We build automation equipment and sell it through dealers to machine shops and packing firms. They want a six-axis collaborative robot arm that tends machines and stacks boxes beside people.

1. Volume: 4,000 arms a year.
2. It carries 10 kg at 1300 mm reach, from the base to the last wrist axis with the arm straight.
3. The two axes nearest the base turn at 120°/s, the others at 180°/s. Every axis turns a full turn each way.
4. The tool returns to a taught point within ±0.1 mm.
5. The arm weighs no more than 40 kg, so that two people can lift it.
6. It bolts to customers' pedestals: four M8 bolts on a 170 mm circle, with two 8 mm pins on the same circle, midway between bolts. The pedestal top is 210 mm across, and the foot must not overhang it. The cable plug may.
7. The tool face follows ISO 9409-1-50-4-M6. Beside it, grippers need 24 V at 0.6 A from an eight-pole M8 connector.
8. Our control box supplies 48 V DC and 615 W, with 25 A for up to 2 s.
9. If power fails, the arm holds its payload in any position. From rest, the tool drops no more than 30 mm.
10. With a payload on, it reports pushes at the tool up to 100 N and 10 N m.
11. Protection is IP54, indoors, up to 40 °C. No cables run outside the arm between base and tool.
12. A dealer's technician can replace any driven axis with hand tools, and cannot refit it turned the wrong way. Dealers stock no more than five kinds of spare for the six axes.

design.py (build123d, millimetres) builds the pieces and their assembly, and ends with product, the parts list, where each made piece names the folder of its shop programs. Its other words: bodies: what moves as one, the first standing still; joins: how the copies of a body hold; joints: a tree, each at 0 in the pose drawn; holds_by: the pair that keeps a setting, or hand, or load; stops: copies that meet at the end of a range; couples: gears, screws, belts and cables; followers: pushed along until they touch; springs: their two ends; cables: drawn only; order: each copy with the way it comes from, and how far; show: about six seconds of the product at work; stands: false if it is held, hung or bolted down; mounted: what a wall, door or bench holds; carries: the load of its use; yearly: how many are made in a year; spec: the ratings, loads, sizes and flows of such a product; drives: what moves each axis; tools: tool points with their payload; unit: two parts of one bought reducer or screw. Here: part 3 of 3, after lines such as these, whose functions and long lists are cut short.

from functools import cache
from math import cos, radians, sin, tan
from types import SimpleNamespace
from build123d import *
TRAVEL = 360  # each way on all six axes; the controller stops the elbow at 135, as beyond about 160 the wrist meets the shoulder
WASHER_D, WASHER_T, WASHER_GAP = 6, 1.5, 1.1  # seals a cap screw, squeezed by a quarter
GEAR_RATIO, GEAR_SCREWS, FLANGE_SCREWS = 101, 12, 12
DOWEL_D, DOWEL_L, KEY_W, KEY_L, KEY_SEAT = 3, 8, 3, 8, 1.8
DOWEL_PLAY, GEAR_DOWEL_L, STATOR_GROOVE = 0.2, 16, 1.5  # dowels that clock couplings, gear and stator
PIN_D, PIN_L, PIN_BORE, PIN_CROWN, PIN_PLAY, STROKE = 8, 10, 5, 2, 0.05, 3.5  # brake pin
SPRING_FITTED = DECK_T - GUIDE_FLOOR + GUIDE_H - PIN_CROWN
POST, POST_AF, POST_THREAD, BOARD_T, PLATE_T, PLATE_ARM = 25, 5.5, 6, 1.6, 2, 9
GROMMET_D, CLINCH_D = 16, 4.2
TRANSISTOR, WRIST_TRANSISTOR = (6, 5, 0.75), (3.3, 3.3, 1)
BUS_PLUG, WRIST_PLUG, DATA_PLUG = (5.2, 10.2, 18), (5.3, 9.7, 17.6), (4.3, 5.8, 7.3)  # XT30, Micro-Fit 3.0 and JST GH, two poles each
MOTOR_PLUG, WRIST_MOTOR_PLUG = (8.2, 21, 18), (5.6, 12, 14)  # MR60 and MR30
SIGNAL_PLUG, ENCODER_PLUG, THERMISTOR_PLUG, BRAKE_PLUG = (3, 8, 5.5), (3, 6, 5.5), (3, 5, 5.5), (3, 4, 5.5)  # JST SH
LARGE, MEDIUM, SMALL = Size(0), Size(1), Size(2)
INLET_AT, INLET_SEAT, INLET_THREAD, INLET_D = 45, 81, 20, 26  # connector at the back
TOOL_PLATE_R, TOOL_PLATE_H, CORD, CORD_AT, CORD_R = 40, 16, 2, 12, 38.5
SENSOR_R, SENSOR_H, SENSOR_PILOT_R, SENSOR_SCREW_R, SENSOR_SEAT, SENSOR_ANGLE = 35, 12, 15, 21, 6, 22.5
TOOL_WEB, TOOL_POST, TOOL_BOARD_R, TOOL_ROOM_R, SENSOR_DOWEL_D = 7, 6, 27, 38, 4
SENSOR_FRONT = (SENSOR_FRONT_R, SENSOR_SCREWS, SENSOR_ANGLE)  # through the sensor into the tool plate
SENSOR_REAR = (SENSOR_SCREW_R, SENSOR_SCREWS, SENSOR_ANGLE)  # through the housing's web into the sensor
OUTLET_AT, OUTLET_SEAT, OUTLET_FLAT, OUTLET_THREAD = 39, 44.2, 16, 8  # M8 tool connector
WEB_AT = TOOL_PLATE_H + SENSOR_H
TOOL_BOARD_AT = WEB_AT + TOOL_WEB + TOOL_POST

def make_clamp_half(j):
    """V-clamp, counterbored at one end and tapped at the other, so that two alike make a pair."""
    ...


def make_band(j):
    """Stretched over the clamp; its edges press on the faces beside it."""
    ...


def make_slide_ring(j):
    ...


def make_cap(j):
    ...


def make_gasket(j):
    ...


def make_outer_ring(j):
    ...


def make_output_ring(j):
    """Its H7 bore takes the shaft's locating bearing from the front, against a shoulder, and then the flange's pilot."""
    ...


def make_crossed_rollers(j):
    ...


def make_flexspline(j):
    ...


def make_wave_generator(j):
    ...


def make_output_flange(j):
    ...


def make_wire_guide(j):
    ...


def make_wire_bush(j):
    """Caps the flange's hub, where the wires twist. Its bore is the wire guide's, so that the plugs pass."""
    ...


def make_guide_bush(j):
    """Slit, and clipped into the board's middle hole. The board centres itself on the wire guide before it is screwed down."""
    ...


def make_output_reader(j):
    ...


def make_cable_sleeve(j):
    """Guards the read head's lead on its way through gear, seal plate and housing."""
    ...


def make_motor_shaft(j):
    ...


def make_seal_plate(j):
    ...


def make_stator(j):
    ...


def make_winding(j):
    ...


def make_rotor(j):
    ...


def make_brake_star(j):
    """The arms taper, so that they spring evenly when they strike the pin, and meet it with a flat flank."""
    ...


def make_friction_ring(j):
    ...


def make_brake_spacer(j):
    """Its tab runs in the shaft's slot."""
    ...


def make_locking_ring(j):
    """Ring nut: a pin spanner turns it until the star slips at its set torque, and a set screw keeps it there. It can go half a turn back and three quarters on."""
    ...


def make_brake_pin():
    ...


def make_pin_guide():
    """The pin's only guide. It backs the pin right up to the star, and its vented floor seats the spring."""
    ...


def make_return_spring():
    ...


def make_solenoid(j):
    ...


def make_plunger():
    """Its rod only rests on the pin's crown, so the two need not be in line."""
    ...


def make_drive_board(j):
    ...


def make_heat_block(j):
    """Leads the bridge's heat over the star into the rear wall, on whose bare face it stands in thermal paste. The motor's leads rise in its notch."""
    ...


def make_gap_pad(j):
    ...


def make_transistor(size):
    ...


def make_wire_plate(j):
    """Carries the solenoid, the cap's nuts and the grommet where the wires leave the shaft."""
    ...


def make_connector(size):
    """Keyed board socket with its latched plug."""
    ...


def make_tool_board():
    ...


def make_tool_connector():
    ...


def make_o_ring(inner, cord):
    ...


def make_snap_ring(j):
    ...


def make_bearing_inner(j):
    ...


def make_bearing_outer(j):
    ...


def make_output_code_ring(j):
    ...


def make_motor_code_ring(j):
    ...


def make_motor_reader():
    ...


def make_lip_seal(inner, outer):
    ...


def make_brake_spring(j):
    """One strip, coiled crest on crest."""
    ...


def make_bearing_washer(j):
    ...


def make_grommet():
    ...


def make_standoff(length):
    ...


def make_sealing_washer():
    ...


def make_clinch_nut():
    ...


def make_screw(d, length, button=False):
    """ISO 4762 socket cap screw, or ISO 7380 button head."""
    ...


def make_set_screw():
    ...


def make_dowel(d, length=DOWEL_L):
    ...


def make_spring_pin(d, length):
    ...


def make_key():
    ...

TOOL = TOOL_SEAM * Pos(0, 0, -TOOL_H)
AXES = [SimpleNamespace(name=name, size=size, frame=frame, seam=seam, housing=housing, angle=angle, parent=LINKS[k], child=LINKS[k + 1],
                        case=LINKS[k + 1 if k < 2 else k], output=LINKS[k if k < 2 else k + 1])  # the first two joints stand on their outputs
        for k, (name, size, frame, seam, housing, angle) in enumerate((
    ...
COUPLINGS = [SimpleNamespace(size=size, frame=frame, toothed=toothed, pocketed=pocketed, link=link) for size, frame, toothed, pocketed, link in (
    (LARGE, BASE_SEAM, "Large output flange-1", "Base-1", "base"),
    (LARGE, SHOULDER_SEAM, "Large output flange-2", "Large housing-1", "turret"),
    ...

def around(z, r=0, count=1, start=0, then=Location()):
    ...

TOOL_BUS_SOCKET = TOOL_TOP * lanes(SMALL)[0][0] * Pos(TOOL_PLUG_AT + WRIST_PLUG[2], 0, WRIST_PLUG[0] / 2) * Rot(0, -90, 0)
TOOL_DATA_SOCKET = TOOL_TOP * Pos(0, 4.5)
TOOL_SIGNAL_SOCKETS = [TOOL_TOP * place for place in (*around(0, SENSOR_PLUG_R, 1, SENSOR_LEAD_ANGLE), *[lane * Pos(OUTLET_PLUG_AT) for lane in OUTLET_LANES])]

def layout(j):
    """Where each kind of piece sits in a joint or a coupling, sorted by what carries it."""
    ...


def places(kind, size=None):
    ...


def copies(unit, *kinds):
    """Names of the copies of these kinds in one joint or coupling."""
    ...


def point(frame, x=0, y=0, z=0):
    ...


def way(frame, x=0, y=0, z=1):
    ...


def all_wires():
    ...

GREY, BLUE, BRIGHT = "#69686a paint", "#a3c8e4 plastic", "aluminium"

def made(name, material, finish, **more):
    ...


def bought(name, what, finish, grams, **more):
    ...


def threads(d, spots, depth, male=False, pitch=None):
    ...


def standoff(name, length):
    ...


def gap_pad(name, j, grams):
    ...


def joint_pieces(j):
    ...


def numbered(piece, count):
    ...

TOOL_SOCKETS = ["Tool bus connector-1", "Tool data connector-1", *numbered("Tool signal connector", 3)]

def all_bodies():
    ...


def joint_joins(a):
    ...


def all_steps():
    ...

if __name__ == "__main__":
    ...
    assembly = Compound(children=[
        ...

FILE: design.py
        *[TOOL * p * make_dowel(SENSOR_DOWEL_D) for z in (TOOL_PLATE_H, WEB_AT) for p in around(z - DOWEL_L / 2, SENSOR_SCREW_R, 2, 90)],  # Sensor dowel
        *[TOOL * p * make_screw(4, 12) for p in around(TOOL_PLATE_H + SENSOR_SEAT, *SENSOR_FRONT)],  # Sensor screw
        *[TOOL * p * make_screw(4, 12) for p in around(WEB_AT + TOOL_WEB, *SENSOR_REAR)],  # Sensor screw
        *[TOOL * p * make_standoff(TOOL_POST) for p in around(WEB_AT + TOOL_WEB, SENSOR_SCREW_R, 4, 45)],  # Tool standoff
        TOOL * Pos(0, 0, TOOL_BOARD_AT) * make_tool_board(),  # Tool board-1
        *[TOOL * p * make_screw(3, 5, True) for p in around(TOOL_BOARD_AT + BOARD_T, SENSOR_SCREW_R, 4, 45)],  # Tool board screw
        TOOL * TOOL_BUS_SOCKET * make_connector(WRIST_PLUG),  # Tool bus connector-1
        TOOL * TOOL_DATA_SOCKET * make_connector(DATA_PLUG),  # Tool data connector-1
        *[TOOL * p * make_connector(SIGNAL_PLUG) for p in TOOL_SIGNAL_SOCKETS],  # Tool signal connector
        TOOL * Pos(-OUTLET_SEAT, 0, OUTLET_AT) * Rot(0, -90, 0) * make_tool_connector(),  # Tool connector-1
        *[p * make_cap(LARGE) for p in places("cap", LARGE)],  # Large cap
        *[p * make_gasket(LARGE) for p in places("gasket", LARGE)],  # Large gasket
        *[p * make_band(LARGE) for p in places("band", LARGE)],  # Large band
        *[p * make_slide_ring(LARGE) for p in places("slide ring", LARGE)],  # Large slide ring
        *[p * make_clamp_half(LARGE) for p in places("clamp half", LARGE)],  # Large clamp half
        *[p * make_screw(*LARGE.clamp_screw) for p in places("clamp screw", LARGE)],  # Large clamp screw
        *[p * make_spring_pin(*LARGE.lip_pin) for p in places("lip pin", LARGE)],  # Large lip pin
        *[p * make_output_flange(LARGE) for p in places("output flange", LARGE)],  # Large output flange
        *[p * make_screw(*LARGE.flange_screw) for p in places("flange screw", LARGE)],  # Large flange screw
        *[p * make_wire_guide(LARGE) for p in places("wire guide", LARGE)],  # Large wire guide
        *[p * make_wire_bush(LARGE) for p in places("wire bush", LARGE)],  # Large wire bush
        *[p * make_guide_bush(LARGE) for p in places("guide bush", LARGE)],  # Large guide bush
        *[p * make_output_ring(LARGE) for p in places("output ring", LARGE)],  # Large output ring
        *[p * make_crossed_rollers(LARGE) for p in places("crossed rollers", LARGE)],  # Large crossed rollers
        *[p * make_outer_ring(LARGE) for p in places("outer ring", LARGE)],  # Large outer ring
        *[p * make_flexspline(LARGE) for p in places("flexspline", LARGE)],  # Large flexspline
        *[p * make_o_ring(LARGE.gland_r, LARGE.cord) for p in places("gear O-ring", LARGE)],  # Large gear O-ring
        *[p * make_wave_generator(LARGE) for p in places("wave generator", LARGE)],  # Large wave generator
        *[p * make_screw(*LARGE.gear_screw) for p in places("gear screw", LARGE)],  # Large gear screw
        *[p * make_lip_seal(LARGE.race_r - 0.5, LARGE.race_r + 2.5) for p in places("output seal", LARGE)],  # Large output seal
        *[p * make_output_code_ring(LARGE) for p in places("output code ring", LARGE)],  # Large output code ring
        *[p * make_output_reader(LARGE) for p in places("output reader", LARGE)],  # Large output reader
        *[p * make_cable_sleeve(LARGE) for p in places("cable sleeve", LARGE)],  # Large cable sleeve
        *[p * make_seal_plate(LARGE) for p in places("seal plate", LARGE)],  # Large seal plate
        *[p * make_lip_seal(LARGE.land_r, LARGE.seal_r) for p in places("shaft seal", LARGE)],  # Large shaft seal
        *[p * make_stator(LARGE) for p in places("stator", LARGE)],  # Large stator
        *[p * make_winding(LARGE) for p in places("winding", LARGE)],  # Large winding
        *[p * make_rotor(LARGE) for p in places("rotor", LARGE)],  # Large rotor
        *[p * make_motor_shaft(LARGE) for p in places("motor shaft", LARGE)],  # Large motor shaft
        *[p * make_bearing_inner(LARGE) for p in places("front bearing inner", LARGE)],  # Large front bearing inner
        *[p * make_bearing_outer(LARGE) for p in places("front bearing outer", LARGE)],  # Large front bearing outer
        *[p * make_snap_ring(LARGE) for p in places("snap ring", LARGE)],  # Large snap ring
        *[p * make_bearing_inner(LARGE) for p in places("rear bearing inner", LARGE)],  # Large rear bearing inner
        *[p * make_bearing_outer(LARGE) for p in places("rear bearing outer", LARGE)],  # Large rear bearing outer
        *[p * make_bearing_washer(LARGE) for p in places("bearing washer", LARGE)],  # Large bearing washer
        *[p * make_brake_spacer(LARGE) for p in places("brake spacer", LARGE)],  # Large brake spacer
        *[p * make_friction_ring(LARGE) for p in places("friction ring", LARGE)],  # Large friction ring
        *[p * make_brake_star(LARGE) for p in places("brake star", LARGE)],  # Large brake star
        *[p * make_brake_spring(LARGE) for p in places("brake spring", LARGE)],  # Large brake spring
        *[p * make_locking_ring(LARGE) for p in places("locking ring", LARGE)],  # Large locking ring
        *[p * make_motor_code_ring(LARGE) for p in places("motor code ring", LARGE)],  # Large motor code ring
        *[p * make_solenoid(LARGE) for p in places("solenoid", LARGE)],  # Large solenoid
        *[p * make_plunger() for p in places("plunger", LARGE)],  # Large plunger
        *[p * make_drive_board(LARGE) for p in places("drive board", LARGE)],  # Large drive board
        *[p * make_heat_block(LARGE) for p in places("heat block", LARGE)],  # Large heat block
        *[p * make_standoff(LARGE.upper_post) for p in places("plate standoff", LARGE)],  # Large plate standoff
        *[p * make_wire_plate(LARGE) for p in places("wire plate", LARGE)],  # Large wire plate
        *[p * make_cap(MEDIUM) for p in places("cap", MEDIUM)],  # Medium cap
        *[p * make_gasket(MEDIUM) for p in places("gasket", MEDIUM)],  # Medium gasket
        *[p * make_band(MEDIUM) for p in places("band", MEDIUM)],  # Medium band
        *[p * make_slide_ring(MEDIUM) for p in places("slide ring", MEDIUM)],  # Medium slide ring
        *[p * make_clamp_half(MEDIUM) for p in places("clamp half", MEDIUM)],  # Medium clamp half
        *[p * make_screw(*MEDIUM.clamp_screw) for p in places("clamp screw", MEDIUM)],  # Medium clamp screw
        *[p * make_spring_pin(*MEDIUM.lip_pin) for p in places("lip pin", MEDIUM)],  # Medium lip pin
        *[p * make_output_flange(MEDIUM) for p in places("output flange", MEDIUM)],  # Medium output flange
        *[p * make_screw(*MEDIUM.flange_screw) for p in places("flange screw", MEDIUM)],  # Medium flange screw
        *[p * make_wire_guide(MEDIUM) for p in places("wire guide", MEDIUM)],  # Medium wire guide
        *[p * make_wire_bush(MEDIUM) for p in places("wire bush", MEDIUM)],  # Medium wire bush
        *[p * make_guide_bush(MEDIUM) for p in places("guide bush", MEDIUM)],  # Medium guide bush
        *[p * make_output_ring(MEDIUM) for p in places("output ring", MEDIUM)],  # Medium output ring
        *[p * make_crossed_rollers(MEDIUM) for p in places("crossed rollers", MEDIUM)],  # Medium crossed rollers
        *[p * make_outer_ring(MEDIUM) for p in places("outer ring", MEDIUM)],  # Medium outer ring
        *[p * make_flexspline(MEDIUM) for p in places("flexspline", MEDIUM)],  # Medium flexspline
        *[p * make_o_ring(MEDIUM.gland_r, MEDIUM.cord) for p in places("gear O-ring", MEDIUM)],  # Medium gear O-ring
        *[p * make_wave_generator(MEDIUM) for p in places("wave generator", MEDIUM)],  # Medium wave generator
        *[p * make_screw(*MEDIUM.gear_screw) for p in places("gear screw", MEDIUM)],  # Medium gear screw
        *[p * make_lip_seal(MEDIUM.race_r - 0.5, MEDIUM.race_r + 2.5) for p in places("output seal", MEDIUM)],  # Medium output seal
        *[p * make_output_code_ring(MEDIUM) for p in places("output code ring", MEDIUM)],  # Medium output code ring
        *[p * make_output_reader(MEDIUM) for p in places("output reader", MEDIUM)],  # Medium output reader
        *[p * make_cable_sleeve(MEDIUM) for p in places("cable sleeve", MEDIUM)],  # Medium cable sleeve
        *[p * make_seal_plate(MEDIUM) for p in places("seal plate", MEDIUM)],  # Medium seal plate
        *[p * make_lip_seal(MEDIUM.land_r, MEDIUM.seal_r) for p in places("shaft seal", MEDIUM)],  # Medium shaft seal
        *[p * make_stator(MEDIUM) for p in places("stator", MEDIUM)],  # Medium stator
        *[p * make_winding(MEDIUM) for p in places("winding", MEDIUM)],  # Medium winding
        *[p * make_rotor(MEDIUM) for p in places("rotor", MEDIUM)],  # Medium rotor
        *[p * make_motor_shaft(MEDIUM) for p in places("motor shaft", MEDIUM)],  # Medium motor shaft
        *[p * make_bearing_inner(MEDIUM) for p in places("front bearing inner", MEDIUM)],  # Medium front bearing inner
        *[p * make_bearing_outer(MEDIUM) for p in places("front bearing outer", MEDIUM)],  # Medium front bearing outer
        *[p * make_snap_ring(MEDIUM) for p in places("snap ring", MEDIUM)],  # Medium snap ring
        *[p * make_bearing_inner(MEDIUM) for p in places("rear bearing inner", MEDIUM)],  # Medium rear bearing inner
        *[p * make_bearing_outer(MEDIUM) for p in places("rear bearing outer", MEDIUM)],  # Medium rear bearing outer
        *[p * make_bearing_washer(MEDIUM) for p in places("bearing washer", MEDIUM)],  # Medium bearing washer
        *[p * make_brake_spacer(MEDIUM) for p in places("brake spacer", MEDIUM)],  # Medium brake spacer
        *[p * make_friction_ring(MEDIUM) for p in places("friction ring", MEDIUM)],  # Medium friction ring
        *[p * make_brake_star(MEDIUM) for p in places("brake star", MEDIUM)],  # Medium brake star
        *[p * make_brake_spring(MEDIUM) for p in places("brake spring", MEDIUM)],  # Medium brake spring
        *[p * make_locking_ring(MEDIUM) for p in places("locking ring", MEDIUM)],  # Medium locking ring
        *[p * make_motor_code_ring(MEDIUM) for p in places("motor code ring", MEDIUM)],  # Medium motor code ring
        *[p * make_solenoid(MEDIUM) for p in places("solenoid", MEDIUM)],  # Medium solenoid
        *[p * make_plunger() for p in places("plunger", MEDIUM)],  # Medium plunger
        *[p * make_drive_board(MEDIUM) for p in places("drive board", MEDIUM)],  # Medium drive board
        *[p * make_heat_block(MEDIUM) for p in places("heat block", MEDIUM)],  # Medium heat block
        *[p * make_standoff(MEDIUM.upper_post) for p in places("plate standoff", MEDIUM)],  # Medium plate standoff
        *[p * make_wire_plate(MEDIUM) for p in places("wire plate", MEDIUM)],  # Medium wire plate
        *[p * make_cap(SMALL) for p in places("cap", SMALL)],  # Small cap
        *[p * make_gasket(SMALL) for p in places("gasket", SMALL)],  # Small gasket
        *[p * make_band(SMALL) for p in places("band", SMALL)],  # Small band
        *[p * make_slide_ring(SMALL) for p in places("slide ring", SMALL)],  # Small slide ring
        *[p * make_clamp_half(SMALL) for p in places("clamp half", SMALL)],  # Small clamp half
        *[p * make_screw(*SMALL.clamp_screw) for p in places("clamp screw", SMALL)],  # Small clamp screw
        *[p * make_spring_pin(*SMALL.lip_pin) for p in places("lip pin", SMALL)],  # Small lip pin
        *[p * make_output_flange(SMALL) for p in places("output flange", SMALL)],  # Small output flange
        *[p * make_screw(*SMALL.flange_screw) for p in places("flange screw", SMALL)],  # Small flange screw
        *[p * make_wire_guide(SMALL) for p in places("wire guide", SMALL)],  # Small wire guide
        *[p * make_wire_bush(SMALL) for p in places("wire bush", SMALL)],  # Small wire bush
        *[p * make_guide_bush(SMALL) for p in places("guide bush", SMALL)],  # Small guide bush
        *[p * make_output_ring(SMALL) for p in places("output ring", SMALL)],  # Small output ring
        *[p * make_crossed_rollers(SMALL) for p in places("crossed rollers", SMALL)],  # Small crossed rollers
        *[p * make_outer_ring(SMALL) for p in places("outer ring", SMALL)],  # Small outer ring
        *[p * make_flexspline(SMALL) for p in places("flexspline", SMALL)],  # Small flexspline
        *[p * make_o_ring(SMALL.gland_r, SMALL.cord) for p in places("gear O-ring", SMALL)],  # Small gear O-ring
        *[p * make_wave_generator(SMALL) for p in places("wave generator", SMALL)],  # Small wave generator
        *[p * make_screw(*SMALL.gear_screw) for p in places("gear screw", SMALL)],  # Small gear screw
        *[p * make_lip_seal(SMALL.race_r - 0.5, SMALL.race_r + 2.5) for p in places("output seal", SMALL)],  # Small output seal
        *[p * make_output_code_ring(SMALL) for p in places("output code ring", SMALL)],  # Small output code ring
        *[p * make_output_reader(SMALL) for p in places("output reader", SMALL)],  # Small output reader
        *[p * make_cable_sleeve(SMALL) for p in places("cable sleeve", SMALL)],  # Small cable sleeve
        *[p * make_seal_plate(SMALL) for p in places("seal plate", SMALL)],  # Small seal plate
        *[p * make_lip_seal(SMALL.land_r, SMALL.seal_r) for p in places("shaft seal", SMALL)],  # Small shaft seal
        *[p * make_stator(SMALL) for p in places("stator", SMALL)],  # Small stator
        *[p * make_winding(SMALL) for p in places("winding", SMALL)],  # Small winding
        *[p * make_rotor(SMALL) for p in places("rotor", SMALL)],  # Small rotor
        *[p * make_motor_shaft(SMALL) for p in places("motor shaft", SMALL)],  # Small motor shaft
        *[p * make_bearing_inner(SMALL) for p in places("front bearing inner", SMALL)],  # Small front bearing inner
        *[p * make_bearing_outer(SMALL) for p in places("front bearing outer", SMALL)],  # Small front bearing outer
        *[p * make_snap_ring(SMALL) for p in places("snap ring", SMALL)],  # Small snap ring
        *[p * make_bearing_inner(SMALL) for p in places("rear bearing inner", SMALL)],  # Small rear bearing inner
        *[p * make_bearing_outer(SMALL) for p in places("rear bearing outer", SMALL)],  # Small rear bearing outer
        *[p * make_bearing_washer(SMALL) for p in places("bearing washer", SMALL)],  # Small bearing washer
        *[p * make_brake_spacer(SMALL) for p in places("brake spacer", SMALL)],  # Small brake spacer
        *[p * make_friction_ring(SMALL) for p in places("friction ring", SMALL)],  # Small friction ring
        *[p * make_brake_star(SMALL) for p in places("brake star", SMALL)],  # Small brake star
        *[p * make_brake_spring(SMALL) for p in places("brake spring", SMALL)],  # Small brake spring
        *[p * make_locking_ring(SMALL) for p in places("locking ring", SMALL)],  # Small locking ring
        *[p * make_motor_code_ring(SMALL) for p in places("motor code ring", SMALL)],  # Small motor code ring
        *[p * make_solenoid(SMALL) for p in places("solenoid", SMALL)],  # Small solenoid
        *[p * make_plunger() for p in places("plunger", SMALL)],  # Small plunger
        *[p * make_drive_board(SMALL) for p in places("drive board", SMALL)],  # Small drive board
        *[p * make_heat_block(SMALL) for p in places("heat block", SMALL)],  # Small heat block
        *[p * make_standoff(SMALL.upper_post) for p in places("plate standoff", SMALL)],  # Small plate standoff
        *[p * make_wire_plate(SMALL) for p in places("wire plate", SMALL)],  # Small wire plate
        *[p * make_dowel(DOWEL_D) for p in places("Flange dowel")],  # Flange dowel
        *[p * make_dowel(DOWEL_D, GEAR_DOWEL_L) for p in places("Gear dowel")],  # Gear dowel
        *[p * make_spring_pin(DOWEL_D, DOWEL_L) for p in places("Stator dowel")],  # Stator dowel
        *[p * make_screw(2, 8) for p in places("Reader screw")],  # Reader screw
        *[p * make_key() for p in places("Shaft key")],  # Shaft key
        *[p * make_set_screw() for p in places("Set screw")],  # Set screw
        *[p * make_pin_guide() for p in places("Pin guide")],  # Pin guide
        *[p * make_brake_pin() for p in places("Brake pin")],  # Brake pin
        *[p * make_return_spring() for p in places("Return spring")],  # Return spring
        *[p * make_standoff(POST) for p in places("Board standoff")],  # Board standoff
        *[p * make_motor_reader() for p in places("Motor reader")],  # Motor reader
        *[p * make_transistor(TRANSISTOR) for p in places("Bridge transistor")],  # Bridge transistor
        *[p * make_transistor(WRIST_TRANSISTOR) for p in places("Wrist bridge transistor")],  # Wrist bridge transistor
        *[p * make_gap_pad(LARGE) for p in places("Gap pad")],  # Gap pad
        *[p * make_gap_pad(SMALL) for p in places("Wrist gap pad")],  # Wrist gap pad
        *[p * make_screw(*LARGE.block_screw) for p in places("Block screw")],  # Block screw
        *[p * make_screw(*SMALL.block_screw) for p in places("Wrist block screw")],  # Wrist block screw
        *[p * make_connector(BUS_PLUG) for p in places("Bus connector")],  # Bus connector
        *[p * make_connector(WRIST_PLUG) for p in places("Wrist bus connector")],  # Wrist bus connector
        *[p * make_connector(DATA_PLUG) for p in places("Data connector")],  # Data connector
        *[p * make_connector(MOTOR_PLUG) for p in places("Motor connector")],  # Motor connector
        *[p * make_connector(WRIST_MOTOR_PLUG) for p in places("Wrist motor connector")],  # Wrist motor connector
        *[p * make_connector(THERMISTOR_PLUG) for p in places("Thermistor connector")],  # Thermistor connector
        *[p * make_connector(ENCODER_PLUG) for p in places("Encoder connector")],  # Encoder connector
        *[p * make_connector(BRAKE_PLUG) for p in places("Brake connector")],  # Brake connector
        *[p * make_grommet() for p in places("Grommet")],  # Grommet
        *[p * make_screw(3, 6, True) for p in places("Solenoid screw")],  # Solenoid screw
        *[p * make_screw(3, 6, True) for p in places("Plate screw")],  # Plate screw
        *[p * make_clinch_nut() for p in places("Cap nut")],  # Cap nut
        *[p * make_sealing_washer() for p in places("Cap screw seal")],  # Cap screw seal
        *[p * make_screw(3, 8) for p in places("Cap screw")],  # Cap screw
    ])

product = {
    "name": "Six-axis collaborative robot arm, 1300 mm, 10 kg",
    "yearly": 4000,
    "pieces": {
        # Castings and forgings are solution treated and aged to T6 before they are machined.
        **made("Base", "aluminium 6061-T6", BRIGHT),
        **made("Base cover", "aluminium 5052-H32", BRIGHT),
        **made("Base gasket", "foam", "black rubber"),
        **made("Long small housing", "aluminium A356", GREY),
        **made("Elbow bend", "aluminium A356", GREY),
        **made("Upper tube", "aluminium 6063-T6", BRIGHT),
        **made("Forearm tube", "aluminium 6063-T6", BRIGHT),
        **made("Shoulder collar", "aluminium 6061-T6", BRIGHT),
        **made("Elbow collar", "aluminium 6061-T6", BRIGHT),
        **made("Forearm collar", "aluminium 6061-T6", BRIGHT),
        **made("Wrist collar", "aluminium 6061-T6", BRIGHT),
        **made("Tool housing", "aluminium 6061-T6", BRIGHT),
        **made("Tool plate", "aluminium 6061-T6", BRIGHT),
        **made("Tool board", "FR4", "green plastic"),
        **made("Brake pin", "case-hardening steel 16MnCr5", "steel"),
        **made("Pin guide", "phosphor bronze", "bronze"),
        **made("Return spring", "spring steel", "steel"),
        **made("Large heat block", "aluminium 6063-T6", BRIGHT),
        **made("Medium heat block", "aluminium 6063-T6", BRIGHT),
        **made("Small heat block", "aluminium 6063-T6", BRIGHT),
        **joint_pieces(LARGE), **joint_pieces(MEDIUM), **joint_pieces(SMALL),
        # The cell measures payload, contact and the wrist's peak torque together; the controller takes the payload off, and reports 100 N and 10 N m.
        **bought("Force sensor", "six-axis force and torque sensor, stainless, 800 N, 60 N m, threefold overload, 3.3 V, SPI", "stainless steel", 190,
                 threads=threads(4, around(SENSOR_H, *SENSOR_REAR), -8)),
        **bought("Base connector", "M23 panel connector, 6 poles, 48 V 28 A, M20 x 1.5", "nickel", 55, threads=threads(INLET_THREAD, around(0), -12, True, 1.5)),
        **bought("Tool connector", "M8 panel connector, 8 poles, 30 V 1.5 A, with dust cap", "nickel", 7, threads=threads(OUTLET_THREAD, around(0), -7, True, 1)),
        # Every lead comes with its plug on, and each plug passes all of its lead's way. Sockets and their plugs are drawn as one
        **bought("Bus connector", "XT30 board socket and plug, 2 poles, 15 A lasting, 30 A peak", "yellow plastic", 2),
        **bought("Wrist bus connector", "Micro-Fit 3.0 socket 43650-0215 and plug 43645-0200, 2 poles, 8.5 A", "black plastic", 1.2),
        **bought("Tool bus connector", "Micro-Fit 3.0 socket 43650-0200 and plug 43645-0200, 2 poles, 8.5 A", "black plastic", 1.2),
        **bought("Data connector", "JST GH socket and plug, 2 poles", "white plastic", 0.3),
        **bought("Tool data connector", "JST GH socket and plug for the tool flange, 2 poles", "white plastic", 0.3),
        **bought("Motor connector", "MR60 socket and plug, 3 poles, 30 A lasting, 60 A peak", "yellow plastic", 6),
        **bought("Wrist motor connector", "MR30 socket and plug, 3 poles, 15 A lasting, 30 A peak", "yellow plastic", 2),
        **bought("Thermistor connector", "JST SH socket and plug, 3 poles", "white plastic", 0.2),  # the third pole keeps it out of the brake's socket
        **bought("Bridge transistor", "MOSFET BSC040N10NS5SC, 100 V, 4 milliohm, cooled through its top", "black plastic", 0.1),
        **bought("Wrist bridge transistor", "MOSFET CSD19537Q3, 100 V, 12 milliohm", "black plastic", 0.03),
        **gap_pad("Gap pad", LARGE, 1.3), **gap_pad("Wrist gap pad", SMALL, 0.43),
        **bought("Encoder connector", "JST SH socket and plug, 4 poles", "white plastic", 0.3),
        **bought("Tool signal connector", "JST SH socket and plug for the tool flange", "white plastic", 0.3),  # 6, 5 and 3 poles, drawn alike
        **bought("Brake connector", "JST SH socket and plug, 2 poles, 50 V 1 A", "white plastic", 0.2),
        **bought("Motor reader", "magnetic encoder read head, surface mount, 3.3 V, SPI", "black plastic", 0.5),
        **bought("Grommet", f"rubber grommet {GROMMET_D - 3} x {GROMMET_D} for {PLATE_T} mm sheet", "black rubber", 0.5, material="rubber EPDM"),
        **bought("Cap screw seal", f"rubber sealing washer 3 x {WASHER_D} x {WASHER_T}", "black rubber", 0.04, material="rubber NBR"),
        **standoff("Board standoff", POST), **standoff("Tool standoff", TOOL_POST),
        **bought("Stator dowel", f"slotted dowel pin ISO 8752, {DOWEL_D} x {DOWEL_L}", "blackened steel", 0.27, material="spring steel"),
        **bought("Shaft key", f"parallel key DIN 6885 A {KEY_W} x {KEY_W} x {KEY_L}", "steel", 0.5),
        **bought("Tube key", f"stainless parallel key DIN 6885 A {KEY_W} x {KEY_W} x {KEY_L}", "stainless steel", 0.5),
        "Tool O-ring": {"bought": f"ORING {2 * CORD_R:g}x{CORD}"},
        "Sensor dowel": {"bought": f"ISO2338 {SENSOR_DOWEL_D}x{DOWEL_L}"},
        # Screws and standoffs go in with medium thread locker. Gear, flange, sensor and clamp screws are class 12.9; those of the clamps are drawn to 7, 4.5 and 2 kN.
        "Base bolt": {"bought": "ISO4762 M8x30", "finish": "zinc steel"},
        "Block screw": {"bought": "ISO4762 M{}x{}".format(*LARGE.block_screw)},
        "Wrist block screw": {"bought": "ISO4762 M{}x{}".format(*SMALL.block_screw)},
        "Sensor screw": {"bought": "ISO4762 M4x12"},
        "Reader screw": {"bought": "ISO4762 M2x8"},
        "Cover screw": {"bought": "ISO7380 M3x8"},
        "Cap screw": {"bought": "ISO4762 M3x8", "finish": "stainless steel"},
        "Plate screw": {"bought": "ISO7380 M3x6"},
        "Solenoid screw": {"bought": "ISO7380 M3x6"},
        "Tool board screw": {"bought": "ISO7380 M3x5"},
        "Set screw": {"bought": "ISO4026 M3x5"},  # with a brass tip that spares the shaft's thread
        "Cap nut": {"bought": "CLINCH M3"},
        "Gear dowel": {"bought": f"ISO2338 {DOWEL_D}x{GEAR_DOWEL_L}"},
        "Flange dowel": {"bought": f"ISO2338 {DOWEL_D}x{DOWEL_L}"}},
    "bodies": all_bodies(),
    "joins": [
        *[join for a in AXES for join in joint_joins(a)],
        *[[half, lip, "clamp"] for c in COUPLINGS for half in copies(c, "clamp half") for lip in (c.toothed, c.pocketed)],
        *[[*copies(c, "lip pin"), c.toothed, "press"] for c in COUPLINGS],
        ["Shoulder collar-1", "Upper tube-1", "glue"], ["Elbow collar-1", "Upper tube-1", "glue"],
        ["Forearm collar-1", "Forearm tube-1", "glue"], ["Wrist collar-1", "Forearm tube-1", "glue"],
        *[[name, "Force sensor-1", "press"] for name in numbered("Sensor dowel", 4)],
        *[[name, "Tool board-1", "solder"] for name in TOOL_SOCKETS]],
    "joints": [
        *[{"name": a.name, "type": "hinge", "on": a.parent, "moves": a.child, "at": point(a.frame, z=a.size.race_at), "axis": way(a.frame),
           "range": [-TRAVEL - a.angle, TRAVEL - a.angle]} for a in AXES],
        *[{"name": f"{a.name} rotor", "type": "hinge", "on": a.case, "moves": f"{a.name} rotor", "at": point(a.frame, z=a.size.rear_at), "axis": way(a.frame)} for a in AXES],
        # Each star turns with its shaft, and slips between the friction rings when the pin stops it at speed.
        *[{"name": f"{a.name} brake slip", "type": "hinge", "on": f"{a.name} rotor", "moves": f"{a.name} brake star", "at": point(a.frame, z=a.size.star_at), "axis": way(a.frame),
           "holds_by": copies(a, "friction ring", "brake star")[1:]} for a in AXES],
        # Drawn under power: each solenoid holds its pin under the star, against the return spring. At the start the motor backs the star off the pin.
        *[{"name": f"{a.name} brake", "type": "slide", "on": a.case, "moves": f"{a.name} plunger", "at": point(place), "axis": way(a.frame), "range": [0, STROKE],
           "holds_by": copies(a, "solenoid", "plunger")} for a in AXES for place in [a.frame * layout(a.size)["plunger"]["plunger"][0]]],
        *[{"name": f"{a.name} brake pin", "type": "slide", "on": a.case, "moves": f"{a.name} brake pin", "at": point(place), "axis": way(a.frame), "range": [0, STROKE]}
          for a, place in zip(AXES, places("Brake pin"))]],
    "followers": [{"joint": f"{a.name} brake pin", "between": copies(a, "Brake pin", "plunger"), "toward": 1} for a in AXES],
    "stops": [{"joint": f"{a.name} brake", "at": at, "between": copies(a, "plunger", "solenoid")} for a in AXES for at in (0, STROKE)],
    "springs": [{"copy": copies(a, "Return spring")[0], "from": [a.case, point(place)], "to": [f"{a.name} brake pin", point(place, z=SPRING_FITTED)]}
                for a, place in zip(AXES, places("Return spring"))],
    # The wave generator drives the output ring through the flexspline's teeth
    "couples": [{"follows": f"{a.name} rotor", "drive": a.name, "ratio": GEAR_RATIO if a.case == a.parent else -GEAR_RATIO,
                 "between": copies(a, "wave generator", "output ring"), "unit": True} for a in AXES],
    "drives": [{"joint": a.name, "by": copies(a, "stator", "rotor"), "rated": a.size.rated, "peak": a.size.peak, "speed": a.size.speed, "brake": True} for a in AXES],
    "tools": [{"on": "Tool plate-1", "at": point(TOOL), "payload_kg": 10}],
    "carries": [{"on": ["Tool plate-1"], "newtons": 100}],
    # 48 V, 13 A lasting and 25 A for 2 s: control box with its slow 15 A fuse, base connector, then from board to board on the red and black pair,
    # 1.5 mm2 as far as the elbow, and 0.75 mm2 behind the 8 A fuse on the elbow's board.
    # RS-485: control box, base connector, then from board to board on the white and black pair.
    # 12 V, 0.3 A for the gate drivers: made from the 48 V on each drive board, behind a 1 A fuse. 3.3 V, 0.2 A for controllers and encoders: made from the 12 V.
    # 24 V, 0.6 A for the tool connector: made from the 48 V on the tool board, between two 1 A fuses. 3.3 V for the force sensor: made from the 24 V.
    # Motors (peak 30, 22 and 8 A by size): three-phase bridge of their joint's board, motor connector, yellow, green and blue leads.
    # Each phase has a shunt and an amplifier that reads both ways about 1.65 V.
    # Thermistors: one in each winding (grey cable, thermistor connector) and one on each bridge, read by the first controller,
    # which slows the arm from 100 C in the winding or 80 C on the board, and stops it 10 K higher.
    # Brake solenoids (0.42 A for 0.1 s, then chopped to 70 mA): the 1 A fuse, brake connector, thin red and black leads, two low-side switches in series.
    # Motor encoders: SPI of the joint's first controller, soldered under the board. Output encoders: SSI of its second controller, encoder connector, grey cable.
    # The two controllers check each other; either alone can stop the bridge and drop the brake.
    # Force sensor and tool connector: tool board, grey cables.
    # The stop button is on the pendant (stop category 1): the motors slow the arm, the pins rise, and after 0.5 s the control box cuts the 48 V.
    # Only a fault or a power cut lets a pin rise into a star that turns.
    # The supply cable's earth ends on the shell of the base connector.
    # The bus wires are tied to the wire plates and have 15 mm of slack in each joint for a full turn each way; ties and slack are left out
    "cables": all_wires(),
    # Bands are slipped over a housing before its coupling is closed, and drawn over the clamp afterwards; they are never cut open
    "order": all_steps(),
    "show": [
        {"move": {"base": -45, "shoulder": -15, "elbow": -55, "wrist 1": -70}, "seconds": 1.5},
        {"move": {"base": 35, "wrist 2": 30, "wrist 3": -180}, "seconds": 1.5},
        {"move": {"base": -10, "shoulder": 15, "elbow": -70, "wrist 1": -55, "wrist 2": -30, "wrist 3": 180}, "seconds": 2.2},
        {"move": {a.name: 0 for a in AXES}, "seconds": 1.3}],
    "stands": False,
    "mounted": ["Base-1", *numbered("Base bolt", 4)],  # the bolts go into the user's pedestal, which has the two pins
    "spec": {"grams": 33500, "volts": 48, "watts": 615, "ip": 54, "mates": [["Base-1", "PCD 170"], ["Tool plate-1", "PCD 50"]]},
}
